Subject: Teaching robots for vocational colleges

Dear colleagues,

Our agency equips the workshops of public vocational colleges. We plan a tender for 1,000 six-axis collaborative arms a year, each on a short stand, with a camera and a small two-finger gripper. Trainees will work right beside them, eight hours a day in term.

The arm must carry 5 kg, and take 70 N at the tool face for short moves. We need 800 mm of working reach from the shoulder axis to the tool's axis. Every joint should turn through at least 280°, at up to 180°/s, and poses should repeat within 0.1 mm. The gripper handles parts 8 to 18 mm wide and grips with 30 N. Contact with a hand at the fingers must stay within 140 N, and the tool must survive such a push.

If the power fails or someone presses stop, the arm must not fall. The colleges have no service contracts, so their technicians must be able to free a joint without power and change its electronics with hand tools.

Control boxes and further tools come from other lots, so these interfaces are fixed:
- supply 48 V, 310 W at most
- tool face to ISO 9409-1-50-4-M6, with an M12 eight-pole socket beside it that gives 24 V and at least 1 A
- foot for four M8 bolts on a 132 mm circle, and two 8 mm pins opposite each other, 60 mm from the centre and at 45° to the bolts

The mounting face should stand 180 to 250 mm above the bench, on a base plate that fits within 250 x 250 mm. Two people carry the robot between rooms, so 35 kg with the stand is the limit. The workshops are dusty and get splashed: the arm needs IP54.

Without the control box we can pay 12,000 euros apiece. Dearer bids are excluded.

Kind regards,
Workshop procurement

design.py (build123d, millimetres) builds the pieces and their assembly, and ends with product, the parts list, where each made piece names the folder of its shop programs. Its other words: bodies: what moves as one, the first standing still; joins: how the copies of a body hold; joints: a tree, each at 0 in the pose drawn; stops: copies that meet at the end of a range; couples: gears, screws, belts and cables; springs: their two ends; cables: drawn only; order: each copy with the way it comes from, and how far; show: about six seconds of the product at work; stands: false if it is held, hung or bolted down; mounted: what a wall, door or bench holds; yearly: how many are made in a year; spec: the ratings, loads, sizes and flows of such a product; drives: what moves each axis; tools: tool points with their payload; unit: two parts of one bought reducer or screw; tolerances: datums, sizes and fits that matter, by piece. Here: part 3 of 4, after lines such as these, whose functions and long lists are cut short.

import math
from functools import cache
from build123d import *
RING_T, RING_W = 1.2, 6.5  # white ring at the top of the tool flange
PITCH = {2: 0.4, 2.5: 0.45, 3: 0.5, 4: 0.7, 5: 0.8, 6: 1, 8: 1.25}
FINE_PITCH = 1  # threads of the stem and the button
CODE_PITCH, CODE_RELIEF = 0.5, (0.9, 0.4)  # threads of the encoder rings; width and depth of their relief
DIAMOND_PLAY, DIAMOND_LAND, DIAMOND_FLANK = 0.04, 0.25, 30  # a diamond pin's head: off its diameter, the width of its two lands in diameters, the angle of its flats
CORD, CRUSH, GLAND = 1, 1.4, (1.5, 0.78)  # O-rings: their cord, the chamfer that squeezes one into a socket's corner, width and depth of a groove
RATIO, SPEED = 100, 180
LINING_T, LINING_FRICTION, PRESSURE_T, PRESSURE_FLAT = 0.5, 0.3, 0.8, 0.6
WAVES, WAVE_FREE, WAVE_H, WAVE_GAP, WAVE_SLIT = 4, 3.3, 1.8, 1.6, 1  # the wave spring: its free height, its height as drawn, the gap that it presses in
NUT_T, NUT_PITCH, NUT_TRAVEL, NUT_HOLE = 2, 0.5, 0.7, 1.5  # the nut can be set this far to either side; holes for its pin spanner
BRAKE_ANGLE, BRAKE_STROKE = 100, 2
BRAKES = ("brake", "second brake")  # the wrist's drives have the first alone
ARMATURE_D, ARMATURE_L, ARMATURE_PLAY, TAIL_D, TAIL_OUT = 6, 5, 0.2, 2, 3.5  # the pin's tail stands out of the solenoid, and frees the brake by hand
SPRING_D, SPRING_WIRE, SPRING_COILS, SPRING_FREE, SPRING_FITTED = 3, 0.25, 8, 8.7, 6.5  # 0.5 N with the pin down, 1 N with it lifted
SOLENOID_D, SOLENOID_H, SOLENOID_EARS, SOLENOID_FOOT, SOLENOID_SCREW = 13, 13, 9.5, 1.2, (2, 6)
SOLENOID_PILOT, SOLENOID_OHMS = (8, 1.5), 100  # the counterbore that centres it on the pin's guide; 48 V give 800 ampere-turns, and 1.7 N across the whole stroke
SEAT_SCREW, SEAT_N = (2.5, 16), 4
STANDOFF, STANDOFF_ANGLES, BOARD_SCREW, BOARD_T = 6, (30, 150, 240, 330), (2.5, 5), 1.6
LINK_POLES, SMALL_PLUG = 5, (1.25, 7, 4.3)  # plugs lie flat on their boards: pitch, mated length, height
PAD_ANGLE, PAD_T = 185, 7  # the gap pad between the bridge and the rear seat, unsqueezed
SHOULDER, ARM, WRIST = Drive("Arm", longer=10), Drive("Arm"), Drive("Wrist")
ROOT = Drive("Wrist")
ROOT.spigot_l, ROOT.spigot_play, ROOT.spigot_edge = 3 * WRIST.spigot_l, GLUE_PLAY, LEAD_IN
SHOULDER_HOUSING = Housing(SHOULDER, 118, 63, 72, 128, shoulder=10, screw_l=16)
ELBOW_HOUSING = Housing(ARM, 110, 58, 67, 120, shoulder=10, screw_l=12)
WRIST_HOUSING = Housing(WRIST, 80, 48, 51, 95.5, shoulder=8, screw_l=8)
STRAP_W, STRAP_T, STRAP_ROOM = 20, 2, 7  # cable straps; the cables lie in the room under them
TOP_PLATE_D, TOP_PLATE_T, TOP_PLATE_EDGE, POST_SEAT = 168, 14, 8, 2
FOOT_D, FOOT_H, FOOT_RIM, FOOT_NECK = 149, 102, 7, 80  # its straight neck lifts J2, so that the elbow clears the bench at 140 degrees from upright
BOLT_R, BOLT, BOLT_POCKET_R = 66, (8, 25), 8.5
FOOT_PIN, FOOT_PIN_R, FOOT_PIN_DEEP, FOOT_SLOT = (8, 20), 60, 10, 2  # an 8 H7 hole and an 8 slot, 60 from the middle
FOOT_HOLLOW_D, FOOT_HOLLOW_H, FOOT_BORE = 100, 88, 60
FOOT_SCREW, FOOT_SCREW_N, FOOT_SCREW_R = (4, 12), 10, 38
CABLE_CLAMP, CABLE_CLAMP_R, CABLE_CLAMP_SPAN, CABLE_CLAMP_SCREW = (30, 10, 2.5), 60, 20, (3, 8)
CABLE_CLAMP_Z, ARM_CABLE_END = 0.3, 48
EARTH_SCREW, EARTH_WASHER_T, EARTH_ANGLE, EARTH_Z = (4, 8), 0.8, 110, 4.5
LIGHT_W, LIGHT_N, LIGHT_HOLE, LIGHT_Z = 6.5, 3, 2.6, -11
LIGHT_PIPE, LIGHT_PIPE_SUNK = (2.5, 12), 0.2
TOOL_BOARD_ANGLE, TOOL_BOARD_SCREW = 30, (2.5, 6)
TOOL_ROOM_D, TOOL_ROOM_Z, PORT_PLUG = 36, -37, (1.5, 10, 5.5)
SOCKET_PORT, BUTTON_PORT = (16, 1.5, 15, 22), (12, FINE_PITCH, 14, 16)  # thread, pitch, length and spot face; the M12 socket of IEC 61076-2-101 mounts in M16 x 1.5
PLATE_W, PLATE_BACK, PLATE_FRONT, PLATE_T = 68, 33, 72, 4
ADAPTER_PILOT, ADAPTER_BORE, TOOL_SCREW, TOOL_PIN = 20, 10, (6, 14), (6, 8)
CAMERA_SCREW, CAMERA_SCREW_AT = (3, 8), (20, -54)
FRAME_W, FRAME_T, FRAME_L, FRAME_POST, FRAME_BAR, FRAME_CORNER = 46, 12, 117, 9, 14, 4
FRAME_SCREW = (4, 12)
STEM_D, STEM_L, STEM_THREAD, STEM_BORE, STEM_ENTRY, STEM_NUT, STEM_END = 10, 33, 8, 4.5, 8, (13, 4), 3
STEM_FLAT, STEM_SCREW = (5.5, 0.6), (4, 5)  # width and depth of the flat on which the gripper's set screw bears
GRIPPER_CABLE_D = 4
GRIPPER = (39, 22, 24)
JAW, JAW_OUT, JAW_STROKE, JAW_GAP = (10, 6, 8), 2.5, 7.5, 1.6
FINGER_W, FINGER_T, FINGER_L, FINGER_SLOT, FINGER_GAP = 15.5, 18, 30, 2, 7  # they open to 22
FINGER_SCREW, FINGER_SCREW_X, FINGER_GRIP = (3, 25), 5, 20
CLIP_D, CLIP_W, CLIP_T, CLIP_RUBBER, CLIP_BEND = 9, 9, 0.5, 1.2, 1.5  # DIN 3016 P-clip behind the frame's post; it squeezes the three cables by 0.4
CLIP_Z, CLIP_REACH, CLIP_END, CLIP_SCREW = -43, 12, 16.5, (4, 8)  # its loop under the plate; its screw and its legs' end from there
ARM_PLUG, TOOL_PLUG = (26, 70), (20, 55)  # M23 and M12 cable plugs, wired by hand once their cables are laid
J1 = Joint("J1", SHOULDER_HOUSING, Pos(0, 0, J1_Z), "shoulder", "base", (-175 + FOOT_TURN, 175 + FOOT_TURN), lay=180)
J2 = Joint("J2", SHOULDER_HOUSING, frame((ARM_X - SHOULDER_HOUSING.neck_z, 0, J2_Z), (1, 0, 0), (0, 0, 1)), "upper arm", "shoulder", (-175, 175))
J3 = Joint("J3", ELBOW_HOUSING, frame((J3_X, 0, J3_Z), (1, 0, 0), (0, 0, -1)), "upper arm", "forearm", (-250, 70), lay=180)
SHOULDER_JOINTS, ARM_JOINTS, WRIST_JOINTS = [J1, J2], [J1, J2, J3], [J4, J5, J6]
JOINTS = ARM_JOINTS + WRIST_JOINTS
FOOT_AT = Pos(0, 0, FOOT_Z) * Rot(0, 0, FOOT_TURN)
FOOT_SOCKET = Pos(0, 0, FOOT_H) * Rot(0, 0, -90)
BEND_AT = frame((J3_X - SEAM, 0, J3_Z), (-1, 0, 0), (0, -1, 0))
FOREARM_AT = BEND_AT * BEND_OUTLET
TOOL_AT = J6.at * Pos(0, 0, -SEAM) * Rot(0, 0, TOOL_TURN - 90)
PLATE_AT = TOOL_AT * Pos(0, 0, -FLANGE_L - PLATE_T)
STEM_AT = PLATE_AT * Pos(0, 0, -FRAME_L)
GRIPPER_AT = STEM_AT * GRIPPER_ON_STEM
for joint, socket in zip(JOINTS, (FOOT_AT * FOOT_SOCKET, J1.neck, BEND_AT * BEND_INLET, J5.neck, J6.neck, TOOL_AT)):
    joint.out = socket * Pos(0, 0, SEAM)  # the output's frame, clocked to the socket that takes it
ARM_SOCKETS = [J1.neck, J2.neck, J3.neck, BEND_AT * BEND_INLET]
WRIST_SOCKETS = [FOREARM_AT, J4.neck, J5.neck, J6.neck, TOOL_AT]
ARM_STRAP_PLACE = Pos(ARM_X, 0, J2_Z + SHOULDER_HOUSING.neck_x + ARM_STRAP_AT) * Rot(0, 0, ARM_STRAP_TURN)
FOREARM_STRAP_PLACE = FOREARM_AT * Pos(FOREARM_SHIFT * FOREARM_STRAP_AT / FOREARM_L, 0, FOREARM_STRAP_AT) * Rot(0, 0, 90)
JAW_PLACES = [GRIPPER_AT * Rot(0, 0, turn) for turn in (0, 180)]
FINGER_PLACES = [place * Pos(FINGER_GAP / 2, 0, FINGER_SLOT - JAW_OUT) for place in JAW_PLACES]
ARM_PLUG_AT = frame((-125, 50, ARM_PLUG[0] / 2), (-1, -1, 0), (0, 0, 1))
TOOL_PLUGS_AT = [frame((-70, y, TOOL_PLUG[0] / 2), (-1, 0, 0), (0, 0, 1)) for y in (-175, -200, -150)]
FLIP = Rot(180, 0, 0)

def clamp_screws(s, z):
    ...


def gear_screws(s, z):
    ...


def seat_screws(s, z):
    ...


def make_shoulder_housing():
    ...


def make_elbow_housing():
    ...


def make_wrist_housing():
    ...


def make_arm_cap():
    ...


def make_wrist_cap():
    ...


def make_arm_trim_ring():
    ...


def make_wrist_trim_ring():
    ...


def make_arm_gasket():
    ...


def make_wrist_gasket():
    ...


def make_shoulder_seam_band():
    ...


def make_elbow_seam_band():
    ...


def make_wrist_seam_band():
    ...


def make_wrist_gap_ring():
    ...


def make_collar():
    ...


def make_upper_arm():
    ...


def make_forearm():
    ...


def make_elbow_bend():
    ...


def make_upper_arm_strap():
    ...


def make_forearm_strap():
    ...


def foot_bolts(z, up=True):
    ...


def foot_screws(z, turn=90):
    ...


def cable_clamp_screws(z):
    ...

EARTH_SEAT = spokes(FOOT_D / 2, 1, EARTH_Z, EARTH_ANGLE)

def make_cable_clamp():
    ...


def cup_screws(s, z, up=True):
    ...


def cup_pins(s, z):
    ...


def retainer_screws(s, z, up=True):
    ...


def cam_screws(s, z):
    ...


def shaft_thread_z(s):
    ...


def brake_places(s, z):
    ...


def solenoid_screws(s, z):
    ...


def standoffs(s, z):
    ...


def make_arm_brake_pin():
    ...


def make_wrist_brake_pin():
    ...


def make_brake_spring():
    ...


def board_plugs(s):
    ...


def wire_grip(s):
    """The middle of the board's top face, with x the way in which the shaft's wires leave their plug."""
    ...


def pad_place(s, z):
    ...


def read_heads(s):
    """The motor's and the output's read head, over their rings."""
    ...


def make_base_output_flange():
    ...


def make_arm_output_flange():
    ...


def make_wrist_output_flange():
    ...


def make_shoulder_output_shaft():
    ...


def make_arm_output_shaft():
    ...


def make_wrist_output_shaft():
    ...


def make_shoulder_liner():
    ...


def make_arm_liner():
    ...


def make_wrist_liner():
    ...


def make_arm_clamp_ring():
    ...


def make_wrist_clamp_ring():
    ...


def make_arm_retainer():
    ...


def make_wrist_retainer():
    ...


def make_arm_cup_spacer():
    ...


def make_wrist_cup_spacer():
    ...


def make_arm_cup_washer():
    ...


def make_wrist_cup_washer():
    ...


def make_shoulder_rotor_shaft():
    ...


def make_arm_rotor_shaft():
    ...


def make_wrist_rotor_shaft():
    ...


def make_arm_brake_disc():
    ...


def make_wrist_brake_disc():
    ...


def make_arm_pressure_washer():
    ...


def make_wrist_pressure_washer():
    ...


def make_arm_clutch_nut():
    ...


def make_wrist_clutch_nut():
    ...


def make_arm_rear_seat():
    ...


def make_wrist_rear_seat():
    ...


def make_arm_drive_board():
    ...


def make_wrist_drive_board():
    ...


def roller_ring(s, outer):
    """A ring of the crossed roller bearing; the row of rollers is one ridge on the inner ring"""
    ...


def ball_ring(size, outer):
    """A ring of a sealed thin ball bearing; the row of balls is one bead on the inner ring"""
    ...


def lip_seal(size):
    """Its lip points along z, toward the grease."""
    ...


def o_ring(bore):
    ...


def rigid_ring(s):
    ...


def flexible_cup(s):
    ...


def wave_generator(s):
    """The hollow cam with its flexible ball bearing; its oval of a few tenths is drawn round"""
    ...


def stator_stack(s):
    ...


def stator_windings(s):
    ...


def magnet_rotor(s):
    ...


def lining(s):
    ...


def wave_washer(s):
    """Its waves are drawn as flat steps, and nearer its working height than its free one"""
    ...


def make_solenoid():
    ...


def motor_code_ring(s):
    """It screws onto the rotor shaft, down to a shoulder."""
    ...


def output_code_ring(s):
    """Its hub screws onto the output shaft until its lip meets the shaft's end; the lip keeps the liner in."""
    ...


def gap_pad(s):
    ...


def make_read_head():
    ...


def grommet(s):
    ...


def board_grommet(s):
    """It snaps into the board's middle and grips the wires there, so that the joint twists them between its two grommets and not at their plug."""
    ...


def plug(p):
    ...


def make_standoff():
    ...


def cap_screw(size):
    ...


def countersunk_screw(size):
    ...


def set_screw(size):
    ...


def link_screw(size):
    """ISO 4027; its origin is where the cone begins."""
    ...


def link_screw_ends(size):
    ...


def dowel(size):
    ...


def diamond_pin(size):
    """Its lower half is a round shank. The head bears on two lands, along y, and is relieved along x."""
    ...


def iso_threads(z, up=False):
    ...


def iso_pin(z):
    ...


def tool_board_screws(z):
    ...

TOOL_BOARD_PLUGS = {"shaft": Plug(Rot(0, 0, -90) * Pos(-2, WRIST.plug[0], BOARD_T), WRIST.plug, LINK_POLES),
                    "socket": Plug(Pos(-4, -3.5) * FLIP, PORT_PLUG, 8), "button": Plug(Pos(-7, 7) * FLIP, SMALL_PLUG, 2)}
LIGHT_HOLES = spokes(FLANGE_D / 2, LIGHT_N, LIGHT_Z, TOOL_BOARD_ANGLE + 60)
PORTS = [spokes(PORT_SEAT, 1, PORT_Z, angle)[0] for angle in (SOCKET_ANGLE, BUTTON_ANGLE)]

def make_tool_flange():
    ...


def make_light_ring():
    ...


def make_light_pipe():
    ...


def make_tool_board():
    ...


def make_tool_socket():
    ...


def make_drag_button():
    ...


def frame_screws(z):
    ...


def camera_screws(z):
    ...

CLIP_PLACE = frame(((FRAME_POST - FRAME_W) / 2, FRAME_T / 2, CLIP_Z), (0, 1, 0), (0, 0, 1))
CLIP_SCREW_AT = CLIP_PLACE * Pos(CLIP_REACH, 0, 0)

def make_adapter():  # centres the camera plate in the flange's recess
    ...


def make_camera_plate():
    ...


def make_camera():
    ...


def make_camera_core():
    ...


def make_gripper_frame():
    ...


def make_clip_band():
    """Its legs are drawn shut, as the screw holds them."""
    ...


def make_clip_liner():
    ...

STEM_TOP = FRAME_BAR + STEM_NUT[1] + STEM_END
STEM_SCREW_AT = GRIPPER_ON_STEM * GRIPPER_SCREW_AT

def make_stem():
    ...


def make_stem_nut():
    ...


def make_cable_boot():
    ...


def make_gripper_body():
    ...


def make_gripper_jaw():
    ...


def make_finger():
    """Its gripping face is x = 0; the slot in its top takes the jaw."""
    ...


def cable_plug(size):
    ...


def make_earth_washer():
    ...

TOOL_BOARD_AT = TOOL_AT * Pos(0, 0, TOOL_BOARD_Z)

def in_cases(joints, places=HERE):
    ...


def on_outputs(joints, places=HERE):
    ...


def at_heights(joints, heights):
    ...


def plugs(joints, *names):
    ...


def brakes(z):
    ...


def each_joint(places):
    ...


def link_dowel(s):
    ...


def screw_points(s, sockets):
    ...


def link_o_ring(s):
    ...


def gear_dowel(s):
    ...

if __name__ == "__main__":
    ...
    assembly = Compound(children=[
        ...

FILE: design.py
        *[FOOT_AT * place * cap_screw(FOOT_SCREW) for place in foot_screws(FOOT_HOLLOW_H)],  # Foot screw
        FOOT_AT * Pos(0, CABLE_CLAMP_R, CABLE_CLAMP_Z) * make_cable_clamp(),  # Cable clamp-1
        *[FOOT_AT * place * countersunk_screw(CABLE_CLAMP_SCREW) for place in cable_clamp_screws(CABLE_CLAMP_Z)],  # Cable clamp screw
        FOOT_AT * EARTH_SEAT[0] * make_earth_washer(),  # Earth washer-1
        FOOT_AT * EARTH_SEAT[0] * Pos(0, 0, EARTH_WASHER_T) * cap_screw(EARTH_SCREW),  # Earth screw-1
        ARM_PLUG_AT * cable_plug(ARM_PLUG),  # Arm plug-1

        *[place * cable_plug(TOOL_PLUG) for place in TOOL_PLUGS_AT],  # Tool cable plug

        *[j.at * make_shoulder_housing() for j in SHOULDER_JOINTS],  # Shoulder housing
        J3.at * make_elbow_housing(),  # Elbow housing-1
        *[j.at * make_wrist_housing() for j in WRIST_JOINTS],  # Wrist housing
        J2.neck * make_upper_arm(),  # Upper arm-1
        J2.neck * make_collar(),  # Collar-1
        BEND_AT * make_elbow_bend(),  # Elbow bend-1
        FOREARM_AT * make_forearm(),  # Forearm-1
        *[j.at * make_shoulder_seam_band() for j in SHOULDER_JOINTS],  # Shoulder seam band
        J3.at * make_elbow_seam_band(),  # Elbow seam band-1
        *[j.at * make_wrist_seam_band() for j in WRIST_JOINTS],  # Wrist seam band
        TOOL_AT * make_wrist_gap_ring(),  # Wrist gap ring-1
        ARM_STRAP_PLACE * make_upper_arm_strap(),  # Upper arm strap-1
        FOREARM_STRAP_PLACE * make_forearm_strap(),  # Forearm strap-1
        J1.out * make_base_output_flange(),  # Base output flange-1

        *[j.out * make_arm_output_flange() for j in (J2, J3)],  # Arm output flange
        *[j.out * make_shoulder_output_shaft() for j in SHOULDER_JOINTS],  # Shoulder output shaft
        J3.out * make_arm_output_shaft(),  # Arm output shaft-1
        *[j.out * make_shoulder_liner() for j in SHOULDER_JOINTS],  # Shoulder liner
        J3.out * make_arm_liner(),  # Arm liner-1
        *[j.out * Rot(0, 0, j.lay) * grommet(ARM) for j in ARM_JOINTS],  # Arm grommet
        *[j.at * make_arm_clamp_ring() for j in ARM_JOINTS],  # Arm clamp ring
        *[j.at * Pos(0, 0, ARM.clamp_z) * lip_seal(ARM.seal) for j in ARM_JOINTS],  # Arm lip seal
        *[place * cap_screw(ARM.clamp_screw) for place in in_cases(ARM_JOINTS, clamp_screws(ARM, ARM.clamp_seat))],  # Arm clamp screw
        *[j.at * Pos(0, 0, ARM.gland_z + GLAND[0] / 2) * o_ring(ARM.roller[1]) for j in ARM_JOINTS],  # Arm bearing O-ring
        *[j.at * roller_ring(ARM, True) for j in ARM_JOINTS],  # Arm roller bearing outer
        *[j.out * roller_ring(ARM, False) for j in ARM_JOINTS],  # Arm roller bearing inner
        *[j.out * make_arm_retainer() for j in ARM_JOINTS],  # Arm retainer
        *[place * cap_screw(ARM.retainer_screw) for place in on_outputs(ARM_JOINTS, retainer_screws(ARM, ARM.hollow_z, up=False))],  # Arm retainer screw
        *[j.out * make_arm_cup_spacer() for j in ARM_JOINTS],  # Arm cup spacer
        *[j.out * flexible_cup(ARM) for j in ARM_JOINTS],  # Arm flexspline
        *[j.out * Pos(0, 0, ARM.washer_z) * make_arm_cup_washer() for j in ARM_JOINTS],  # Arm cup washer
        *[place * dowel(ARM.cup_pin) for place in on_outputs(ARM_JOINTS, cup_pins(ARM, ARM.cup_pin_z))],  # Arm cup dowel
        *[place * cap_screw(ARM.cup_screw) for place in on_outputs(ARM_JOINTS, cup_screws(ARM, ARM.recess_z, up=False))],  # Arm cup screw
        *[j.at * rigid_ring(ARM) for j in ARM_JOINTS],  # Arm circular spline
        *[j.at * gear_dowel(ARM) * diamond_pin(ARM.pin) for j in ARM_JOINTS],  # Arm gear dowel
        *[place * cap_screw(ARM.gear_screw) for place in in_cases(ARM_JOINTS, gear_screws(ARM, ARM.gear_z))],  # Arm gear screw
        *[j.at * wave_generator(ARM) for j in ARM_JOINTS],  # Arm wave generator
        *[place * cap_screw(ARM.cam_screw) for place in in_cases(ARM_JOINTS, cam_screws(ARM, ARM.gear_z))],  # Arm cam screw
        *[j.at * make_shoulder_rotor_shaft() for j in SHOULDER_JOINTS],  # Shoulder rotor shaft
        J3.at * make_arm_rotor_shaft(),  # Arm rotor shaft-1
        *[place * ball_ring(ARM.ball, True) for place in at_heights(ARM_JOINTS, lambda s: (s.front_z, s.rear_z))],  # Arm rotor bearing outer
        *[place * ball_ring(ARM.ball, False) for place in at_heights(ARM_JOINTS, lambda s: (s.front_z, s.rear_z))],  # Arm rotor bearing inner
        *[j.rear * Pos(0, 0, ARM.pilot_z) * FLIP * lip_seal(ARM.inner_seal) for j in ARM_JOINTS],  # Arm inner seal
        *[j.rear * Pos(0, 0, ARM.pilot_z) * ball_ring(ARM.pilot, True) for j in ARM_JOINTS],  # Arm pilot bearing outer
        *[j.rear * Pos(0, 0, ARM.pilot_z) * ball_ring(ARM.pilot, False) for j in ARM_JOINTS],  # Arm pilot bearing inner
        *[j.at * stator_stack(SHOULDER) for j in SHOULDER_JOINTS],  # Shoulder stator
        J3.at * stator_stack(ARM),  # Arm stator-1
        *[j.at * stator_windings(SHOULDER) for j in SHOULDER_JOINTS],  # Shoulder windings
        J3.at * stator_windings(ARM),  # Arm windings-1
        *[j.at * magnet_rotor(SHOULDER) for j in SHOULDER_JOINTS],  # Shoulder magnet rotor
        J3.at * magnet_rotor(ARM),  # Arm magnet rotor-1
        *[j.rear * Pos(0, 0, ARM.disc_z) * make_arm_brake_disc() for j in ARM_JOINTS],  # Arm brake disc
        *[place * lining(ARM) for place in at_heights(ARM_JOINTS, lambda s: (s.clutch_z, s.disc_top))],  # Arm lining
        *[j.rear * Pos(0, 0, ARM.pressure_z) * make_arm_pressure_washer() for j in ARM_JOINTS],  # Arm pressure washer
        *[j.rear * Pos(0, 0, ARM.nut_z - WAVE_H) * wave_washer(ARM) for j in ARM_JOINTS],  # Arm wave washer
        *[j.rear * Pos(0, 0, ARM.nut_z) * make_arm_clutch_nut() for j in ARM_JOINTS],  # Arm clutch nut
        *[j.rear * make_arm_rear_seat() for j in ARM_JOINTS],  # Arm rear seat
        *[j.rear * place * make_arm_brake_pin() for j in ARM_JOINTS for place in brake_places(ARM, ARM.seat_top)],  # Arm brake pin
        *[j.rear * motor_code_ring(ARM) for j in ARM_JOINTS],  # Arm motor code ring
        *[j.out * Pos(0, 0, j.drive.longer) * output_code_ring(ARM) for j in ARM_JOINTS],  # Arm output code ring
        *[j.rear * pad_place(ARM, ARM.seat_top) * gap_pad(ARM) for j in ARM_JOINTS],  # Arm gap pad
        *[j.rear * Pos(0, 0, ARM.board_z) * make_arm_drive_board() for j in ARM_JOINTS],  # Arm drive board
        *[j.at * wire_grip(j.drive) * board_grommet(ARM) for j in ARM_JOINTS],  # Arm board grommet
        *[place * plug(board_plugs(ARM)["neck"]) for place in plugs(ARM_JOINTS, "shaft", "neck")],  # Arm link plug
        *[place * plug(board_plugs(ARM)["motor"]) for place in plugs(ARM_JOINTS, "motor")],  # Arm motor plug
        *[place * plug(board_plugs(ARM)["brake"]) for place in plugs(ARM_JOINTS, *BRAKES)],  # Arm brake plug
        *[j.at * j.housing.rim * make_arm_gasket() for j in ARM_JOINTS],  # Arm gasket
        *[j.cap * make_arm_cap() for j in ARM_JOINTS],  # Arm cap
        *[j.cap * make_arm_trim_ring() for j in ARM_JOINTS],  # Arm trim ring
        *[socket * link_dowel(ARM) * dowel(ARM.pin) for socket in [FOOT_AT * FOOT_SOCKET, *ARM_SOCKETS]],  # Arm link dowel
        *[socket * link_o_ring(ARM) * o_ring(ARM.spigot_d - 2 * CORD) for socket in [FOOT_AT * FOOT_SOCKET, *ARM_SOCKETS]],  # Arm link O-ring
        *[place * link_screw(SHOULDER_HOUSING.link_screw) for place in screw_points(ARM, ARM_SOCKETS[:2])],  # Shoulder link screw
        *[place * link_screw(ELBOW_HOUSING.link_screw) for place in screw_points(ARM, ARM_SOCKETS[2:])],  # Arm link screw

        *[j.out * make_wrist_output_flange() for j in WRIST_JOINTS],  # Wrist output flange
        *[j.out * make_wrist_output_shaft() for j in WRIST_JOINTS],  # Wrist output shaft
        *[j.out * make_wrist_liner() for j in WRIST_JOINTS],  # Wrist liner
        *[j.out * Rot(0, 0, j.lay) * grommet(WRIST) for j in WRIST_JOINTS],  # Wrist grommet
        *[j.at * make_wrist_clamp_ring() for j in WRIST_JOINTS],  # Wrist clamp ring
        *[j.at * Pos(0, 0, WRIST.clamp_z) * lip_seal(WRIST.seal) for j in WRIST_JOINTS],  # Wrist lip seal
        *[place * cap_screw(WRIST.clamp_screw) for place in in_cases(WRIST_JOINTS, clamp_screws(WRIST, WRIST.clamp_seat))],  # Wrist clamp screw
        *[j.at * Pos(0, 0, WRIST.gland_z + GLAND[0] / 2) * o_ring(WRIST.roller[1]) for j in WRIST_JOINTS],  # Wrist bearing O-ring
        *[j.at * roller_ring(WRIST, True) for j in WRIST_JOINTS],  # Wrist roller bearing outer
        *[j.out * roller_ring(WRIST, False) for j in WRIST_JOINTS],  # Wrist roller bearing inner
        *[j.out * make_wrist_retainer() for j in WRIST_JOINTS],  # Wrist retainer
        *[place * cap_screw(WRIST.retainer_screw) for place in on_outputs(WRIST_JOINTS, retainer_screws(WRIST, WRIST.hollow_z, up=False))],  # Wrist retainer screw
        *[j.out * make_wrist_cup_spacer() for j in WRIST_JOINTS],  # Wrist cup spacer
        *[j.out * flexible_cup(WRIST) for j in WRIST_JOINTS],  # Wrist flexspline
        *[j.out * Pos(0, 0, WRIST.washer_z) * make_wrist_cup_washer() for j in WRIST_JOINTS],  # Wrist cup washer
        *[place * dowel(WRIST.cup_pin) for place in on_outputs(WRIST_JOINTS, cup_pins(WRIST, WRIST.cup_pin_z))],  # Wrist cup dowel
        *[place * cap_screw(WRIST.cup_screw) for place in on_outputs(WRIST_JOINTS, cup_screws(WRIST, WRIST.recess_z, up=False))],  # Wrist cup screw
        *[j.at * rigid_ring(WRIST) for j in WRIST_JOINTS],  # Wrist circular spline
        *[j.at * gear_dowel(WRIST) * diamond_pin(WRIST.pin) for j in WRIST_JOINTS],  # Wrist gear dowel
        *[place * cap_screw(WRIST.gear_screw) for place in in_cases(WRIST_JOINTS, gear_screws(WRIST, WRIST.gear_z))],  # Wrist gear screw
        *[j.at * wave_generator(WRIST) for j in WRIST_JOINTS],  # Wrist wave generator
        *[place * cap_screw(WRIST.cam_screw) for place in in_cases(WRIST_JOINTS, cam_screws(WRIST, WRIST.gear_z))],  # Wrist cam screw
        *[j.at * make_wrist_rotor_shaft() for j in WRIST_JOINTS],  # Wrist rotor shaft
        *[place * ball_ring(WRIST.ball, True) for place in at_heights(WRIST_JOINTS, lambda s: (s.front_z, s.rear_z))],  # Wrist rotor bearing outer
        *[place * ball_ring(WRIST.ball, False) for place in at_heights(WRIST_JOINTS, lambda s: (s.front_z, s.rear_z))],  # Wrist rotor bearing inner
        *[j.at * Pos(0, 0, WRIST.pilot_z) * FLIP * lip_seal(WRIST.inner_seal) for j in WRIST_JOINTS],  # Wrist inner seal
        *[j.at * Pos(0, 0, WRIST.pilot_z) * ball_ring(WRIST.pilot, True) for j in WRIST_JOINTS],  # Wrist pilot bearing outer
        *[j.at * Pos(0, 0, WRIST.pilot_z) * ball_ring(WRIST.pilot, False) for j in WRIST_JOINTS],  # Wrist pilot bearing inner
        *[j.at * stator_stack(WRIST) for j in WRIST_JOINTS],  # Wrist stator
        *[j.at * stator_windings(WRIST) for j in WRIST_JOINTS],  # Wrist windings
        *[j.at * magnet_rotor(WRIST) for j in WRIST_JOINTS],  # Wrist magnet rotor
        *[j.at * Pos(0, 0, WRIST.disc_z) * make_wrist_brake_disc() for j in WRIST_JOINTS],  # Wrist brake disc
        *[place * lining(WRIST) for place in at_heights(WRIST_JOINTS, lambda s: (s.clutch_z, s.disc_top))],  # Wrist lining
        *[j.at * Pos(0, 0, WRIST.pressure_z) * make_wrist_pressure_washer() for j in WRIST_JOINTS],  # Wrist pressure washer
        *[j.at * Pos(0, 0, WRIST.nut_z - WAVE_H) * wave_washer(WRIST) for j in WRIST_JOINTS],  # Wrist wave washer
        *[j.at * Pos(0, 0, WRIST.nut_z) * make_wrist_clutch_nut() for j in WRIST_JOINTS],  # Wrist clutch nut
        *[j.at * make_wrist_rear_seat() for j in WRIST_JOINTS],  # Wrist rear seat
        *[j.at * place * make_wrist_brake_pin() for j in WRIST_JOINTS for place in brake_places(WRIST, WRIST.seat_top)],  # Wrist brake pin
        *[j.at * motor_code_ring(WRIST) for j in WRIST_JOINTS],  # Wrist motor code ring
        *[j.out * output_code_ring(WRIST) for j in WRIST_JOINTS],  # Wrist output code ring
        *[j.at * pad_place(WRIST, WRIST.seat_top) * gap_pad(WRIST) for j in WRIST_JOINTS],  # Wrist gap pad
        *[j.at * Pos(0, 0, WRIST.board_z) * make_wrist_drive_board() for j in WRIST_JOINTS],  # Wrist drive board
        *[j.at * wire_grip(j.drive) * board_grommet(WRIST) for j in WRIST_JOINTS],  # Wrist board grommet
        *[place * plug(board_plugs(WRIST)["neck"]) for place in plugs(WRIST_JOINTS, "shaft", "neck")],  # Wrist link plug
        *[place * plug(board_plugs(WRIST)["motor"]) for place in plugs(WRIST_JOINTS, "motor")],  # Wrist motor plug
        *[place * plug(board_plugs(WRIST)["brake"]) for place in plugs(WRIST_JOINTS, "brake")],  # Wrist brake plug
        *[j.at * j.housing.rim * make_wrist_gasket() for j in WRIST_JOINTS],  # Wrist gasket
        *[j.cap * make_wrist_cap() for j in WRIST_JOINTS],  # Wrist cap
        *[j.cap * make_wrist_trim_ring() for j in WRIST_JOINTS],  # Wrist trim ring
        *[socket * link_dowel(ROOT if socket is FOREARM_AT else WRIST) * dowel(WRIST.pin) for socket in WRIST_SOCKETS],  # Wrist link dowel
        *[socket * link_o_ring(WRIST) * o_ring(WRIST.spigot_d - 2 * CORD) for socket in WRIST_SOCKETS[1:]],  # Wrist link O-ring
        *[place * link_screw(WRIST_HOUSING.link_screw) for place in screw_points(WRIST, WRIST_SOCKETS)],  # Wrist link screw

        *[place * make_brake_spring() for place in brakes(ARMATURE_L)],  # Brake spring
        *[place * make_solenoid() for place in brakes(0)],  # Solenoid
        *[place * cap_screw(SOLENOID_SCREW) for place in each_joint(lambda s: solenoid_screws(s, s.seat_top + SOLENOID_FOOT))],  # Solenoid screw
        *[place * cap_screw(SEAT_SCREW) for place in each_joint(lambda s: seat_screws(s, s.seat_top))],  # Seat screw
        *[place * make_standoff() for place in each_joint(lambda s: standoffs(s, s.seat_top))],  # Standoff
        *[place * cap_screw(BOARD_SCREW) for place in each_joint(lambda s: standoffs(s, s.board_top))],  # Board screw
        *[place * make_read_head() for place in each_joint(lambda s: [Pos(0, 0, s.board_z) * head for head in read_heads(s)])],  # Read head

        TOOL_AT * make_tool_flange(),  # Tool flange-1
        TOOL_AT * Pos(0, 0, -RING_W - LIGHT_W) * make_light_ring(),  # Light ring-1
        *[TOOL_AT * hole * Pos(0, 0, -LIGHT_PIPE_SUNK) * make_light_pipe() for hole in LIGHT_HOLES],  # Light pipe
        TOOL_AT * PORTS[0] * make_tool_socket(),  # Tool socket-1
        TOOL_AT * PORTS[1] * make_drag_button(),  # Drag button-1
        TOOL_BOARD_AT * make_tool_board(),  # Tool board-1
        TOOL_BOARD_AT * TOOL_BOARD_PLUGS["shaft"].place * plug(TOOL_BOARD_PLUGS["shaft"]),  # Tool link plug-1
        TOOL_BOARD_AT * TOOL_BOARD_PLUGS["socket"].place * plug(TOOL_BOARD_PLUGS["socket"]),  # Tool port plug-1
        TOOL_BOARD_AT * TOOL_BOARD_PLUGS["button"].place * plug(TOOL_BOARD_PLUGS["button"]),  # Button plug-1
        *[TOOL_BOARD_AT * place * cap_screw(TOOL_BOARD_SCREW) for place in tool_board_screws(BOARD_T)],  # Tool board screw

        PLATE_AT * make_camera_plate(),  # Camera plate-1
        PLATE_AT * make_adapter(),  # Adapter-1
        PLATE_AT * iso_pin(PLATE_T - TOOL_PIN[1] / 2) * dowel(TOOL_PIN),  # Tool pin-1
        *[PLATE_AT * place * cap_screw(TOOL_SCREW) for place in iso_threads(0)],  # Tool screw
        PLATE_AT * make_camera(),  # Camera-1
        PLATE_AT * make_camera_core(),  # Camera core-1
        *[PLATE_AT * place * cap_screw(CAMERA_SCREW) for place in camera_screws(PLATE_T)],  # Camera screw
        PLATE_AT * make_gripper_frame(),  # Gripper frame-1
        *[PLATE_AT * place * countersunk_screw(FRAME_SCREW) for place in frame_screws(PLATE_T)],  # Frame screw
        PLATE_AT * CLIP_PLACE * make_clip_band(),  # Clip band-1
        PLATE_AT * CLIP_PLACE * make_clip_liner(),  # Clip liner-1
        PLATE_AT * CLIP_SCREW_AT * Pos(0, 0, 2 * CLIP_T) * cap_screw(CLIP_SCREW),  # Clip screw-1
        STEM_AT * make_stem(),  # Stem-1
        STEM_AT * STEM_SCREW_AT * Pos(0, 0, STEM_SCREW[1]) * set_screw(STEM_SCREW),  # Stem screw-1
        STEM_AT * Pos(0, 0, FRAME_BAR) * make_stem_nut(),  # Stem nut-1
        STEM_AT * Pos(0, 0, STEM_TOP) * make_cable_boot(),  # Cable boot-1
        GRIPPER_AT * make_gripper_body(),  # Gripper body-1
        *[place * make_gripper_jaw() for place in JAW_PLACES],  # Gripper jaw
        *[place * make_finger() for place in FINGER_PLACES],  # Finger
        *[place * Pos(FINGER_SCREW_X, 0, -FINGER_SLOT - FINGER_GRIP) * FLIP * cap_screw(FINGER_SCREW) for place in FINGER_PLACES],  # Finger screw
    ])


# ---------------------------------------------------------------- pieces
WHITE_PAINT, BLACK_ANODISED, BLACK_STEEL = "#f1f1ef paint", "#1d1d1f aluminium", "blackened steel"
CAST, BAR, STEEL, STAINLESS = "aluminium A356", "aluminium 6061-T6", "steel C45", "stainless steel 304"


def made(name, material, finish, **more):
    return {name: {"folder": name.lower().replace(" ", "_"), "material": material, "finish": finish, **more}}


def bought(name, sold_as, material, finish, grams, **more):
    return {name: {"bought": sold_as, "material": material, "finish": finish, "grams": grams, **more}}


def standard(name, norm, size, finish=BLACK_STEEL):
    return {name: {"bought": f"{norm} {'' if norm == 'ISO2338' else 'M'}{size[0]}x{size[1]}", "finish": finish}}


def thread(male, d, start, end, pitch=None):
    return {"male": male, "d": d, "pitch": pitch or PITCH[d], "from": list(start), "to": list(end)}


def cone_point(name, size, grams):
    return bought(name, f"hexagon socket set screw with cone point M{size[0]} x {size[1]}, 45H, ISO 4027, white end", "alloy steel", WHITE_PAINT, grams,
                  threads=[thread(True, size[0], (0, 0, link_screw_ends(size)[1]), (0, 0, 0))])


def by(size):
    return " x ".join(map(str, size))


def plug_name(size, poles, amps):
    return f"keyed side-entry board socket and crimp plug, {poles} poles, {size[0]} pitch, {amps}"


def motor_pieces(s, stack, windings, magnets):
    """The pieces whose length is the motor's."""
    n, motor = s.motor_name, f"frameless torque motor {s.motor_d} x {s.stack}, bore {s.magnet_bore}, {s.motor_torque} N m, 48 V, 3000 rpm"
    return {
        **made(f"{n} output shaft", STEEL, "steel", threads=[thread(True, s.shaft_d, (0, 0, s.shaft_top), (0, 0, shaft_thread_z(s)), CODE_PITCH)]),
        **made(f"{n} rotor shaft", STEEL, "steel", threads=[thread(True, s.code_bore, (0, 0, s.rotor_top), (0, 0, s.code_seat + CODE_RELIEF[0]), CODE_PITCH),
                                                            thread(True, s.disc_bore, (0, 0, s.rear_z), (0, 0, s.nut_thread_z), NUT_PITCH)]),
        **made(f"{n} liner", "PTFE", "white plastic"),
        **bought(f"{n} stator", motor, "laminated silicon steel", "steel", stack),
        **bought(f"{n} windings", motor, "copper, potted", "copper", windings),
        **bought(f"{n} magnet rotor", motor, "steel ring with neodymium magnets", "nickel", magnets),
    }


def drive_pieces(s):
    def pick(arm, wrist):
        return arm if s is ARM else wrist

    n = s.name
    gear = f"strain wave reducer, hollow {pick('high-torque ', '')}cup component set {s.gear_size}, {RATIO} to 1, {s.rated} N m"
    roller = f"crossed roller bearing RB{s.roller[0]}{s.roller[2]}, {by(s.roller)}, {pick(24.3, 10.6)} kN"
    ball, pilot = (f"sealed thin ball bearing {by(size)}" for size in (s.ball, s.pilot))
    amps = pick("15 A, 30 A peak", "8 A")
    return {
        **made(f"{n} output flange", STEEL, BLACK_STEEL), **made(f"{n} clamp ring", STEEL, BLACK_STEEL), **made(f"{n} retainer", STEEL, "steel"), **made(f"{n} cup washer", STEEL, "steel"),
        **made(f"{n} cup spacer", STEEL, "steel"), **made(f"{n} clutch nut", STEEL, "steel", threads=[thread(False, s.disc_bore, (0, 0, 0), (0, 0, NUT_T), NUT_PITCH)]),
        **made(f"{n} pressure washer", "spring steel", "steel"), **made(f"{n} brake disc", "spring steel", BLACK_STEEL), **made(f"{n} rear seat", BAR, "aluminium"),
        **made(f"{n} brake pin", "case-hardening steel 16MnCr5", "steel"), **made(f"{n} drive board", "FR4", "green"), **made(f"{n} gasket", "foam", "#d8d8d6 rubber"),  # closed-cell EPDM
        **made(f"{n} cap", "PC-ABS", "#f1f1ef plastic"), **made(f"{n} trim ring", "PC-ABS", "#9b9c9f plastic"),
        **bought(f"{n} grommet", f"slit rubber sealing grommet for a {s.shaft_bore} bore and three {s.wire} wires", "rubber", "black rubber", pick(0.6, 0.3)),
        **bought(f"{n} board grommet", f"slit rubber strain relief grommet for a {s.board_hole} hole, {BOARD_T} panel and three {s.wire} wires", "rubber", "black rubber", pick(0.6, 0.3)),
        **bought(f"{n} lip seal", f"rotary shaft seal G {by(s.seal)}, nbr", "rubber NBR", "black rubber", pick(8, 3)),
        **bought(f"{n} inner seal", f"rotary shaft seal G {by(s.inner_seal)}, nbr", "rubber NBR", "black rubber", pick(1.8, 0.5)),
        f"{n} bearing O-ring": {"bought": f"ORING {s.roller[1]}x{CORD}", "material": "rubber NBR"},
        f"{n} link O-ring": {"bought": f"ORING {s.spigot_d - 2 * CORD}x{CORD}", "material": "rubber NBR"},
        **bought(f"{n} roller bearing outer", roller, "bearing steel", "ground steel", pick(173, 93)),
        **bought(f"{n} roller bearing inner", roller, "bearing steel", "ground steel", pick(127, 67)),
        **bought(f"{n} circular spline", gear, "cast iron", "grey steel", pick(210, 75)),
        **bought(f"{n} flexspline", gear, "alloy steel", "bright steel", pick(84, 30)),
        **bought(f"{n} wave generator", gear, "bearing steel", "bright steel", pick(126, 45)),
        **bought(f"{n} rotor bearing outer", ball, "bearing steel", "ground steel", pick(8, 4)),
        **bought(f"{n} rotor bearing inner", ball, "bearing steel", "ground steel", pick(7, 3)),
        **bought(f"{n} pilot bearing outer", pilot, "bearing steel", "ground steel", pick(3, 1.6)),
        **bought(f"{n} pilot bearing inner", pilot, "bearing steel", "ground steel", pick(3, 1.4)),
        **bought(f"{n} cup dowel", f"hardened dowel pin {s.cup_pin[0]} m6 x {s.cup_pin[1]}, steel, ISO 8734", "hardened steel, 60 HRC", "ground steel", pick(4, 1.8)),
        **bought(f"{n} gear dowel", f"hardened dowel pin {s.pin[0]} m6 x {s.pin[1]}, steel, diamond head {s.pin[0] - DIAMOND_PLAY:g}", "hardened steel, 60 HRC", "ground steel", pick(0.8, 0.4)),
        **bought(f"{n} lining", f"friction lining ring {s.disc_bore} x {s.lining_d} x {LINING_T}, organic, dry friction {LINING_FRICTION}", "phenolic friction material", "#5a4a3a plastic", pick(0.4, 0.2)),
        **bought(f"{n} wave washer", f"gap-type wave spring washer {s.disc_bore} x {s.pressure_d} x {s.wave_t}, {WAVES} waves, {WAVE_FREE} free, {s.wave_force} N at {WAVE_GAP}",
                 "spring steel", BLACK_STEEL, pick(2.3, 0.7), flexible=True),
        **bought(f"{n} motor code ring", f"magnetic encoder ring {s.code_d} on a hub M{s.code_bore} x {CODE_PITCH}, absolute", "ferrite on steel", "dark grey", pick(18, 9),
                 threads=[thread(False, s.code_bore, (0, 0, s.code_seat), (0, 0, s.code_top), CODE_PITCH)]),
        **bought(f"{n} output code ring", f"magnetic encoder ring {s.code_bore - 1} on a hub M{s.shaft_d} x {CODE_PITCH}, absolute", "ferrite on steel", "dark grey", pick(9, 5),
                 threads=[thread(False, s.shaft_d, (0, 0, s.shaft_top - s.code_thread), (0, 0, s.shaft_top), CODE_PITCH)]),
        **bought(f"{n} gap pad", f"self-adhesive thermal gap pad {by((*s.pad, PAD_T))}, 3 W/mK", "silicone", "#7fa6c9 rubber", pick(9, 6)),
        **bought(f"{n} link plug", plug_name(s.plug, LINK_POLES, f"{amps}, two through-hole hold-down legs"), "PA6", "black plastic", pick(4.5, 2.2)),  # the legs aren't drawn
        **bought(f"{n} motor plug", plug_name(s.plug, 3, amps), "PA6", "white plastic", pick(3, 1.5)),
        **bought(f"{n} brake plug", plug_name(SMALL_PLUG, 2, "1 A"), "PA6", "white plastic", 0.2),
        **standard(f"{n} clamp screw", "ISO4762", s.clamp_screw), **standard(f"{n} cup screw", "ISO4762", s.cup_screw), **standard(f"{n} gear screw", "ISO4762", s.gear_screw),
        **standard(f"{n} cam screw", "ISO4762", s.cam_screw),
        **standard(f"{n} retainer screw", "ISO4762", s.retainer_screw), **standard(f"{n} link dowel", "ISO2338", s.pin, "steel"),
    }


CAMERA_UNIT = "depth camera, round, USB 5 V 3.5 W"
CLIP_UNIT = f"P-clip {CLIP_D} mm, band {CLIP_W} wide, rubber-lined steel, M{CLIP_SCREW[0]}"
GRIPPER_UNIT = f"micro parallel gripper with geared servo motor, rack and pinion, 24 V 3 W, 2 x {JAW_STROKE} mm, 30 N"  # its 10 x 17 coreless motor lies crosswise beside the stem
PIECES = {
    **made("Floor plate", STAINLESS, "stainless steel"), **made("Post", STAINLESS, "#8b8a84 stainless steel"), **made("Top plate", STAINLESS, "#8b8a84 stainless steel"),
    **made("Foot", BAR, "#a2a2a5 aluminium"), **made("Cable clamp", BAR, "aluminium"),
    **{name: piece for casting in ("Shoulder housing", "Elbow housing", "Wrist housing", "Upper arm", "Elbow bend", "Forearm")
       for name, piece in made(casting, CAST, WHITE_PAINT).items()},
    **{name: piece for size in ("Shoulder", "Elbow", "Wrist") for name, piece in made(f"{size} seam band", "rubber NBR", "#3a3a3c rubber").items()},
    **cone_point("Shoulder link screw", SHOULDER_HOUSING.link_screw, 1.8), **cone_point("Arm link screw", ELBOW_HOUSING.link_screw, 1.3),
    **cone_point("Wrist link screw", WRIST_HOUSING.link_screw, 0.5), **made("Wrist gap ring", "silicone", "#f1f1ef rubber"),
    **made("Collar", "silicone", "#8f9093 rubber"), **made("Base output flange", STEEL, BLACK_STEEL),
    **drive_pieces(ARM), **drive_pieces(WRIST),
    **motor_pieces(SHOULDER, 291, 170, 191), **motor_pieces(ARM, 164, 168, 120), **motor_pieces(WRIST, 68, 70, 54),
    **made("Brake spring", "spring steel", "steel"),
    **made("Tool flange", BAR, "#8a8b88 aluminium"), **made("Light pipe", "PC", "clear"), **made("Tool board", "FR4", "green"),
    **made("Light ring", "PC", "#8d908c plastic"),  # smoked and translucent, grey when unlit
    **made("Camera plate", BAR, BLACK_ANODISED), **made("Adapter", BAR, "aluminium"), **made("Gripper frame", BAR, BLACK_ANODISED), **made("Finger", BAR, BLACK_ANODISED),
    **made("Stem", "alloy steel 42CrMo4", "#6a6865 steel", threads=[thread(True, STEM_THREAD, (0, 0, STEM_TOP), (0, 0, FRAME_BAR - 2), FINE_PITCH)]),
    **bought("Upper arm strap", f"hook and loop cable strap {STRAP_W} x 350", "webbing", "#d4532f fabric", 6),
    **bought("Forearm strap", f"hook and loop cable strap {STRAP_W} x 300", "webbing", "#d4532f fabric", 5),
    **bought("Arm plug", "circular cable plug M23, 6 pins, 48 V 28 A", "brass", "nickel", 110),
    **bought("Tool cable plug", "field-wired cable plug M12 A, 8 pins, 30 V, 2 A", "PA6", "black plastic", 23),
    **bought("Clip band", CLIP_UNIT, "steel", BLACK_STEEL, 2.1), **bought("Clip liner", CLIP_UNIT, "rubber EPDM", "black rubber", 0.6),
    **bought("Cable boot", f"rubber grommet boot for a {GRIPPER_CABLE_D} cable", "rubber", "black rubber", 0.3),
    **bought("Solenoid", f"open-ended pull solenoid coil {SOLENOID_D} x {SOLENOID_H} with foot and pilot, {SOLENOID_OHMS} ohm, 0.5 W hold, 48 V for 0.1 s to pull 1.7 N at {BRAKE_STROKE} mm",
             "steel and copper", "zinc steel", 10),
    **bought("Read head", "magnetic encoder read head 4 x 5, 3.3 V 20 mA", "epoxy", "black plastic", 0.1),
    **bought("Standoff", "male-female hexagon standoff M2.5 x 6 + 6, 5 across flats, brass", "brass", "brass", 1.2,
             threads=[thread(True, BOARD_SCREW[0], (0, 0, 0), (0, 0, -STANDOFF)), thread(False, BOARD_SCREW[0], (0, 0, STANDOFF), (0, 0, 1.5))]),

    **bought("Tool socket", "screw-in socket M12 A with an M16 x 1.5 mounting thread, 8 pins, 30 V, 2 A", "brass", "nickel", 21,
             threads=[thread(True, SOCKET_PORT[0], (0, 0, 0), (0, 0, -SOCKET_PORT[2]), SOCKET_PORT[1])]),
    **bought("Drag button", "sealed push button M12, 24 V 0.2 A", "stainless steel", "stainless steel", 9,
             threads=[thread(True, BUTTON_PORT[0], (0, 0, 0), (0, 0, -BUTTON_PORT[2]), BUTTON_PORT[1])]),
    **bought("Tool link plug", plug_name(WRIST.plug, LINK_POLES, "8 A"), "PA6", "white plastic", 2.2),
    **bought("Tool port plug", plug_name(PORT_PLUG, 8, "3 A"), "PA6", "white plastic", 1),
    **bought("Button plug", plug_name(SMALL_PLUG, 2, "1 A"), "PA6", "white plastic", 0.2),
    **bought("Camera", CAMERA_UNIT, "aluminium", "#c9cacc aluminium", 55,
             threads=[thread(False, CAMERA_SCREW[0], place.position, place.position - Vector(0, 0, 6)) for place in camera_screws(0)]),
    **bought("Camera core", CAMERA_UNIT, "PC", "black plastic", 40),
    **bought("Gripper body", GRIPPER_UNIT, "aluminium", BLACK_ANODISED, 70,
             threads=[thread(False, STEM_SCREW[0], *[(0, y, GRIPPER[2] - STEM_ENTRY / 2) for y in (GRIPPER[1] / 2, STEM_D / 2)])]),
    **bought("Gripper jaw", GRIPPER_UNIT, "steel", BLACK_STEEL, 4,
             threads=[thread(False, FINGER_SCREW[0], (FINGER_GAP / 2 + FINGER_SCREW_X, 0, -JAW_OUT), (FINGER_GAP / 2 + FINGER_SCREW_X, 0, 6.5 - JAW_OUT))]),
    **standard("Foot pin", "ISO2338", FOOT_PIN, "steel"), **standard("Tool pin", "ISO2338", TOOL_PIN, "steel"),
    **standard("Cable clamp screw", "ISO10642", CABLE_CLAMP_SCREW), **standard("Frame screw", "ISO10642", FRAME_SCREW), **standard("Stem screw", "ISO4026", STEM_SCREW),
    **{name: piece for label, size in (("Foot bolt", BOLT), ("Foot screw", FOOT_SCREW), ("Earth screw", EARTH_SCREW), ("Solenoid screw", SOLENOID_SCREW), ("Seat screw", SEAT_SCREW),
                                       ("Board screw", BOARD_SCREW), ("Tool board screw", TOOL_BOARD_SCREW), ("Tool screw", TOOL_SCREW), ("Camera screw", CAMERA_SCREW), ("Finger screw", FINGER_SCREW),
                                       ("Clip screw", CLIP_SCREW))
       for name, piece in standard(label, "ISO4762", size).items()},
    "Earth washer": {"bought": f"ISO7089 M{EARTH_SCREW[0]}"}, "Foot nut": {"bought": f"ISO4032 M{BOLT[0]}", "finish": BLACK_STEEL},
    "Stem nut": {"bought": f"ISO4035 M{STEM_THREAD}x{FINE_PITCH}", "finish": BLACK_STEEL},  # with its fine thread it is sold as ISO 8675
}


# ---------------------------------------------------------------- bodies, joins, axes and order
def numbered(name, count, set_no=0):
    return [f"{name}-{set_no * count + k + 1}" for k in range(count)]


def xyz(vector):
    return [round(value, 3) + 0 for value in vector]


def z_of(place, sign=1):
    return xyz(Plane(place).z_dir * sign)


def put(copies, way, travel):
    return {"put": [copies] if isinstance(copies, str) else copies, "from": way, "travel": travel}


def group(name, first, *steps):
    return {"group": name, "steps": [{"put": [first]}, *steps]}


def stretched_on(copy):
    return {"put": [copy], "in_place": "opened"}


STANDOFF_N = len(STANDOFF_ANGLES)


class Unit:
    """The copies that make up one joint."""

    def __init__(u, j):
        u.j, u.s, u.no = j, j.drive, JOINTS.index(j)
        size = ("Shoulder", "Shoulder", "Elbow", "Wrist", "Wrist", "Wrist")
        nth = size[:u.no + 1].count(size[u.no])
        u.housing, u.band = f"{size[u.no]} housing-{nth}", f"{size[u.no]} seam band-{nth}"
        u.flange = ("Base output flange-1", *numbered("Arm output flange", 2), *numbered("Wrist output flange", 3))[u.no]
        u.dowel = ("Arm link dowel-1", "Arm link dowel-2", "Arm link dowel-5", "Wrist link dowel-3", "Wrist link dowel-4", "Wrist link dowel-5")[u.no]
        u.neck_ring = (*numbered("Arm link O-ring", 4)[1:], *numbered("Wrist link O-ring", 3))[u.no]
        u.rotor, u.disc = f"{j.name} rotor", f"{j.name} brake disc"
        u.brake_n = len(u.s.brake_angles)
        u.pins = [f"{j.name} {name}" for name in BRAKES[:u.brake_n]]
        u.first_brake = sum(len(before.drive.brake_angles) for before in JOINTS[:u.no])  # its place in the row of all brakes

    def all(u, name, count):
        """A piece whose name begins with a capital is common to both sizes of drive."""
        if f"Shoulder {name}" in PIECES:
            return numbered(f"{u.s.motor_name} {name}", count, [j for j in JOINTS if j.drive is u.s].index(u.j))
        return numbered(name, count, u.no) if name[0].isupper() else numbered(f"{u.s.name} {name}", count, u.no % 3)

    def __call__(u, name):
        return u.all(name, 1)[0]

    def each_brake(u, name, count=1):
        """A piece that is common to both sizes of drive, and of which each brake has this many."""
        return [copy for k in range(u.brake_n) for copy in numbered(name, count, u.first_brake + k)]

    def bodies(u):
        s = u.s
        case = [u.housing, u.band, u.neck_ring, *map(u, ("clamp ring", "lip seal", "bearing O-ring", "roller bearing outer", "circular spline", "stator", "windings", "rear seat", "gap pad",
                                                         "drive board", "board grommet", "motor plug", "gasket", "cap", "trim ring")),
                *u.all("brake plug", u.brake_n), *u.each_brake("Solenoid"), *u.each_brake("Brake spring"),
                *u.all("clamp screw", s.clamp_n), *u.all("gear screw", s.gear_n), u("gear dowel"), *u.all("rotor bearing outer", 2), *u.all("link plug", 2),
                *u.each_brake("Solenoid screw", 2), *u.all("Seat screw", SEAT_N), *u.all("Standoff", STANDOFF_N), *u.all("Board screw", STANDOFF_N), *u.all("Read head", 2)]
        output = [u.flange, u.dowel, *map(u, ("output shaft", "liner", "grommet", "roller bearing inner", "retainer", "cup spacer", "flexspline", "cup washer", "pilot bearing inner", "output code ring")),
                  *u.all("retainer screw", s.retainer_n), *u.all("cup screw", s.cup_n), *u.all("cup dowel", 2)]
        rotor = [*map(u, ("rotor shaft", "magnet rotor", "wave generator", "inner seal", "pilot bearing outer", "pressure washer", "wave washer", "clutch nut", "motor code ring")),
                 *u.all("rotor bearing inner", 2), *u.all("lining", 2), *u.all("cam screw", s.cam_n)]
        return [(u.j.case, case), (u.j.output, output), (u.rotor, rotor), (u.disc, [u("brake disc")]),
                *[(pin, [copy]) for pin, copy in zip(u.pins, u.all("brake pin", u.brake_n))]]

    def joins(u):
        (front, rear), board = u.all("rotor bearing inner", 2), u("drive board")
        return [[u("stator"), u.housing, "glue"], [u("magnet rotor"), u("rotor shaft"), "glue"], [u("trim ring"), u("cap"), "glue"],
                [u("gap pad"), u("rear seat"), "glue"], [u("output shaft"), u.flange, "press"], [u("inner seal"), u("rotor shaft"), "press"],
                *[[pin, u(name), "press"] for pin in u.all("cup dowel", 2) for name in ("cup spacer", "cup washer")],
                [u.band, u.housing, "glue"],  # it is cut from self-adhesive sheet, and the clamp ring centres it on the housing's end
                [u.dowel, u.flange, "press"], [u("grommet"), u.flange, "press"], [u("lip seal"), u("clamp ring"), "press"],
                [front, u("rotor shaft"), "press"], [rear, u("rotor shaft"), "press"], [u("pilot bearing outer"), u("rotor shaft"), "press"],
                [u("cap"), u.housing, "snap"], [u("board grommet"), board, "snap"], [u("gear dowel"), u.housing, "press"],
                *[[part, board, "solder"] for part in (*u.all("link plug", 2), u("motor plug"), *u.all("brake plug", u.brake_n), *u.all("Read head", 2))]]

    def axis(u):
        """J5 counts about +y, J1 and J6 about +z, the others about +x."""
        return [abs(value) for value in z_of(u.j.at)]

    def joints(u):
        j, at, released = u.j, xyz(u.j.at.position), {pin: BRAKE_STROKE for pin in u.pins}
        on, moves = (j.output, j.case) if j in SHOULDER_JOINTS else (j.case, j.output)
        return [{"name": j.name, "type": "hinge", "on": on, "moves": moves, "at": at, "axis": u.axis(), "range": list(j.travel), "after": released},
                {"name": u.rotor, "type": "hinge", "on": j.case, "moves": u.rotor, "at": at, "axis": u.axis(), "after": released},
                {"name": u.disc, "type": "hinge", "on": u.rotor, "moves": u.disc, "at": at, "axis": u.axis(), "after": released, "holds_by": [u.all("lining", 2)[1], u("brake disc")]},
                # The solenoid draws the pin back while the motor rocks the disc off it; the spring drops it in without power. With the cap off, its tail is pulled by hand.
                *[{"name": pin, "type": "slide", "on": j.case, "moves": pin, "at": xyz(place.position), "axis": z_of(j.at), "range": [0, BRAKE_STROKE]}
                  for pin, place in zip(u.pins, brakes(0)[u.first_brake:])]]

    def couple(u):
        return {"follows": u.rotor, "drive": u.j.name, "ratio": RATIO if u.j in SHOULDER_JOINTS else -RATIO, "between": [u("wave generator"), u("flexspline")], "unit": True}

    def drive(u):
        return {"joint": u.j.name, "by": [u("stator"), u("magnet rotor")], "rated": u.s.rated, "peak": u.s.peak, "speed": SPEED, "brake": True}

    def stops(u):
        return [stop for pin, copy, coil in zip(u.pins, u.all("brake pin", u.brake_n), u.each_brake("Solenoid"))
                for stop in ({"joint": pin, "at": 0, "between": [copy, u("rear seat")]}, {"joint": pin, "at": BRAKE_STROKE, "between": [copy, coil]})]

    def springs(u):
        low, high = (brakes(ARMATURE_L + z)[u.first_brake:] for z in (0, SPRING_FITTED))
        return [{"copy": copy, "from": [pin, xyz(start.position)], "to": [u.j.case, xyz(end.position)]}
                for copy, pin, start, end in zip(u.each_brake("Brake spring"), u.pins, low, high)]

    def order(u):
        """Rotor, cup, output and board are built aside; the motor goes in from the cap's end, the gear from the output's.
        Each rotor's clutch is run in for twenty turns, and its nut is then set and locked where a torque gauge slips the disc at 2.3 N m (J1 to J3) or 0.45 N m, within 5 %.
        That is 230 or 45 N m at the joint; each 0.1 that the linings wear takes 6 % off it, and the nut takes that up again.
        The gear's diamond pin is pressed in with a keyed punch, so that its lands face along the screw circle.
        Cup and rigid ring are meshed in the hand and slid over the cam together, and the mesh is looked at before the output closes it."""
        s, name, up, down = u.s, u.j.name, z_of(u.j.at), z_of(u.j.at, -1)
        (front, rear), linings = zip(u.all("rotor bearing inner", 2), u.all("rotor bearing outer", 2)), u.all("lining", 2)
        return [
            group(f"{name} rotor", u("rotor shaft"), put(u("magnet rotor"), up, 60), put(list(front), down, 15),
                  *[put(copy, up, 20) for copy in (linings[0], u("brake disc"), linings[1], u("pressure washer"), u("wave washer"), u("clutch nut"))], put(list(rear), up, 15)),
            group(f"{name} cup", u("cup spacer"), put(u.all("cup dowel", 2), up, 30), put(u("flexspline"), up, 15), put(u("cup washer"), up, 35)),
            group(f"{name} seal", u("clamp ring"), put(u("lip seal"), down, 10)),
            group(f"{name} output", u.flange, put(u("output shaft"), up, 20), put(u.dowel, down, 10), put(u("liner"), up, 120), put(f"@{name} seal", up, 120),
                  put([u("roller bearing inner"), u("roller bearing outer")], up, 120), put(u("retainer"), up, 120), put(u.all("retainer screw", s.retainer_n), down, 35)),
            group(f"{name} board", u("drive board"), put([*u.all("link plug", 2), u("motor plug"), *u.all("brake plug", u.brake_n)], up, 10), put(u.all("Read head", 2), down, 10)),
            group(f"{name} cover", u("cap"), put(u("trim ring"), z_of(u.j.at * u.j.housing.rim), 20)),
            group(name, u.housing, put([u("stator"), u("windings")], up, 90), put(f"@{name} rotor", up, 100), put(u("rear seat"), up, 50), put(u.all("Seat screw", SEAT_N), up, 60),
                  put(u("wave generator"), down, 60), put(u.all("cam screw", s.cam_n), down, 60), put(u("gear dowel"), down, 60),
                  put([u("circular spline"), f"@{name} cup"], down, 60), put(u.all("gear screw", s.gear_n), down, 65), put(u("bearing O-ring"), down, 20),
                  put(f"@{name} output", down, 120), put(u.all("cup screw", s.cup_n), down, 45), put(u.all("clamp screw", s.clamp_n), down, 25), put(u.band, down, 20),
                  put(u("inner seal"), up, 50), put([u("pilot bearing inner"), u("pilot bearing outer")], up, 50), put(u("motor code ring"), up, 40), put(u("output code ring"), up, 40),
                  put(u.all("brake pin", u.brake_n), up, 50), put(u.each_brake("Brake spring"), up, 40), put(u.each_brake("Solenoid"), up, 40),
                  put(u.each_brake("Solenoid screw", 2), up, 45),
                  put(u.all("Standoff", STANDOFF_N), up, 45), put(u("gap pad"), up, 35), put(f"@{name} board", up, 35), put(u.all("Board screw", STANDOFF_N), up, 35),
                  put(u("grommet"), down, 20), put(u("board grommet"), up, 20), put(u.neck_ring, z_of(u.j.neck), 15)),
        ]

    def closing(u):
        up = z_of(u.j.at)
        return [put(u("gasket"), up, 20), put(f"@{u.j.name} cover", up, 25)]


UNITS = [Unit(j) for j in JOINTS]
SOCKETS = [(ARM, socket) for socket in ARM_SOCKETS] + [(WRIST, socket) for socket in WRIST_SOCKETS]
SOCKET_BODIES = ["shoulder", "upper arm", "upper arm", "forearm", "forearm", "forearm", "wrist 1", "wrist 2", "tool"]
SOCKET_SCREWS = [numbered(f"{size} link screw", s.link_n, k) for size, s, sockets in (("Shoulder", ARM, 2), ("Arm", ARM, 2), ("Wrist", WRIST, 5)) for k in range(sockets)]


def screwed_round(no):
    s, socket = SOCKETS[no]
    return [put(screw, z_of(place), 25) for screw, place in zip(SOCKET_SCREWS[no], screw_points(s, [socket]))]


BODIES = {
    "base": ["Floor plate-1"], "shoulder": [],
    "upper arm": ["Upper arm-1", "Collar-1", "Upper arm strap-1", "Arm link dowel-3", "Arm link dowel-4"],
    "forearm": ["Elbow bend-1", "Forearm-1", "Forearm strap-1", "Arm link O-ring-5", "Wrist link dowel-1", "Wrist link dowel-2"], "wrist 1": [], "wrist 2": [],
    "tool": [*[f"{name}-1" for name in ("Tool flange", "Light ring", "Tool socket", "Drag button", "Tool board", "Tool link plug", "Tool port plug", "Button plug", "Camera plate",
                                        "Adapter", "Tool pin", "Camera", "Camera core", "Gripper frame", "Stem", "Stem screw", "Stem nut", "Cable boot", "Gripper body",
                                        "Clip band", "Clip liner", "Clip screw", "Wrist gap ring")],
             "Wrist link O-ring-4", *numbered("Light pipe", LIGHT_N), *numbered("Tool board screw", 3), *numbered("Tool screw", 4), *numbered("Camera screw", 2), *numbered("Frame screw", 2)],
    "right jaw": ["Gripper jaw-1", "Finger-1", "Finger screw-1"], "left jaw": ["Gripper jaw-2", "Finger-2", "Finger screw-2"],
}
for unit in UNITS:
    for body, copies in unit.bodies():
        BODIES.setdefault(body, []).extend(copies)
for body, screws in zip(SOCKET_BODIES, SOCKET_SCREWS):
    BODIES[body] += screws

UPWARD, DOWNWARD, RIGHT, LEFT, FRONT, BACK = [0, 0, 1], [0, 0, -1], [1, 0, 0], [-1, 0, 0], [0, -1, 0], [0, 1, 0]
# Every screw, the encoder rings and the stem's nut get medium thread locker, which also seals the threads. The cup's screws are of class 12.9, and get 9 (M5) and 4.5 N m (M4).
# The retainer's get 2.5 (M4) and 0.7 N m, the clamp ring's 0.7 (M3) and 0.45 N m, crosswise in three passes; the link screws 4 (M5) and 2 N m, likewise; the foot's bolts 20 N m.
# Each wire set comes crimped, with the plug of its neck end on. Before the next link goes on, that plug is passed through the neck's window, the loose contacts are drawn through
# the shaft and clicked into their plug, and the two slit grommets are pressed in at the marks on the wires, which leaves them slack in the shaft.
ORDER = [
    *[step for unit in UNITS for step in unit.order()],
    group("foot", "Foot-1", put("Arm link O-ring-1", UPWARD, 15)),
    group("elbow bend", "Elbow bend-1", put("Arm link O-ring-5", RIGHT, 15)),
    group("upper arm tube", "Upper arm-1", put("Arm link dowel-3", DOWNWARD, 10), put("Arm link dowel-4", UPWARD, 10), put("Collar-1", DOWNWARD, 20)),
    group("upper arm", "@J2", put("@upper arm tube", UPWARD, 25), *screwed_round(1), put("@J3", UPWARD, 25), *screwed_round(2)),
    group("forearm tube", "Forearm-1", put("Wrist link dowel-1", BACK, 10), put("Wrist link dowel-2", FRONT, 10)),
    group("tool board", "Tool board-1", put("Tool link plug-1", UPWARD, 10), put(["Tool port plug-1", "Button plug-1"], DOWNWARD, 10)),
    group("tool flange", "Tool flange-1", *[put(pipe, z_of(TOOL_AT * hole), 15) for pipe, hole in zip(numbered("Light pipe", LIGHT_N), LIGHT_HOLES)],
          put("Light ring-1", DOWNWARD, 45), put("Tool socket-1", z_of(TOOL_AT * PORTS[0]), 20), put("Drag button-1", z_of(TOOL_AT * PORTS[1]), 20),
          put("@tool board", UPWARD, 25), put(numbered("Tool board screw", 3), UPWARD, 25), put("Wrist link O-ring-4", UPWARD, 15)),
    # The foot goes on after J2; a straight driver would reach the lowest screws of J1's neck past it too.
    group("arm", "@J1", put("@upper arm", RIGHT, 25), *screwed_round(0), put("@foot", DOWNWARD, 25), put(numbered("Foot screw", FOOT_SCREW_N), DOWNWARD, 25 + FOOT_NECK),
          put("Cable clamp-1", DOWNWARD, 10), put(numbered("Cable clamp screw", 2), DOWNWARD, 15),
          put("Earth washer-1", z_of(FOOT_AT * EARTH_SEAT[0]), 10), put("Earth screw-1", z_of(FOOT_AT * EARTH_SEAT[0]), 15),
          put("@elbow bend", LEFT, 25), *screwed_round(3), put("@forearm tube", FRONT, 35), *screwed_round(4),
          put("@J4", FRONT, 20), *screwed_round(5), put("@J5", RIGHT, 20), *screwed_round(6), put("@J6", FRONT, 20), *screwed_round(7), put("@tool flange", DOWNWARD, 20), *screwed_round(8)),
    group("robot", "Floor plate-1", put("Post-1", UPWARD, 10), put("Top plate-1", UPWARD, 10), put(numbered("Foot pin", 2), UPWARD, 20), put("@arm", UPWARD, 20),
          *[put(copy, xyz(Plane(FOOT_AT * place).x_dir), 25) for copy, place in zip(numbered("Foot nut", 4), foot_bolts(0))],
          *[{"put": [bolt], "path": [[0, 0, -BOLT[1] - TOP_PLATE_T], xyz(Plane(FOOT_AT * place).x_dir * FOOT_D)]} for bolt, place in zip(numbered("Foot bolt", 4), foot_bolts(0))]),
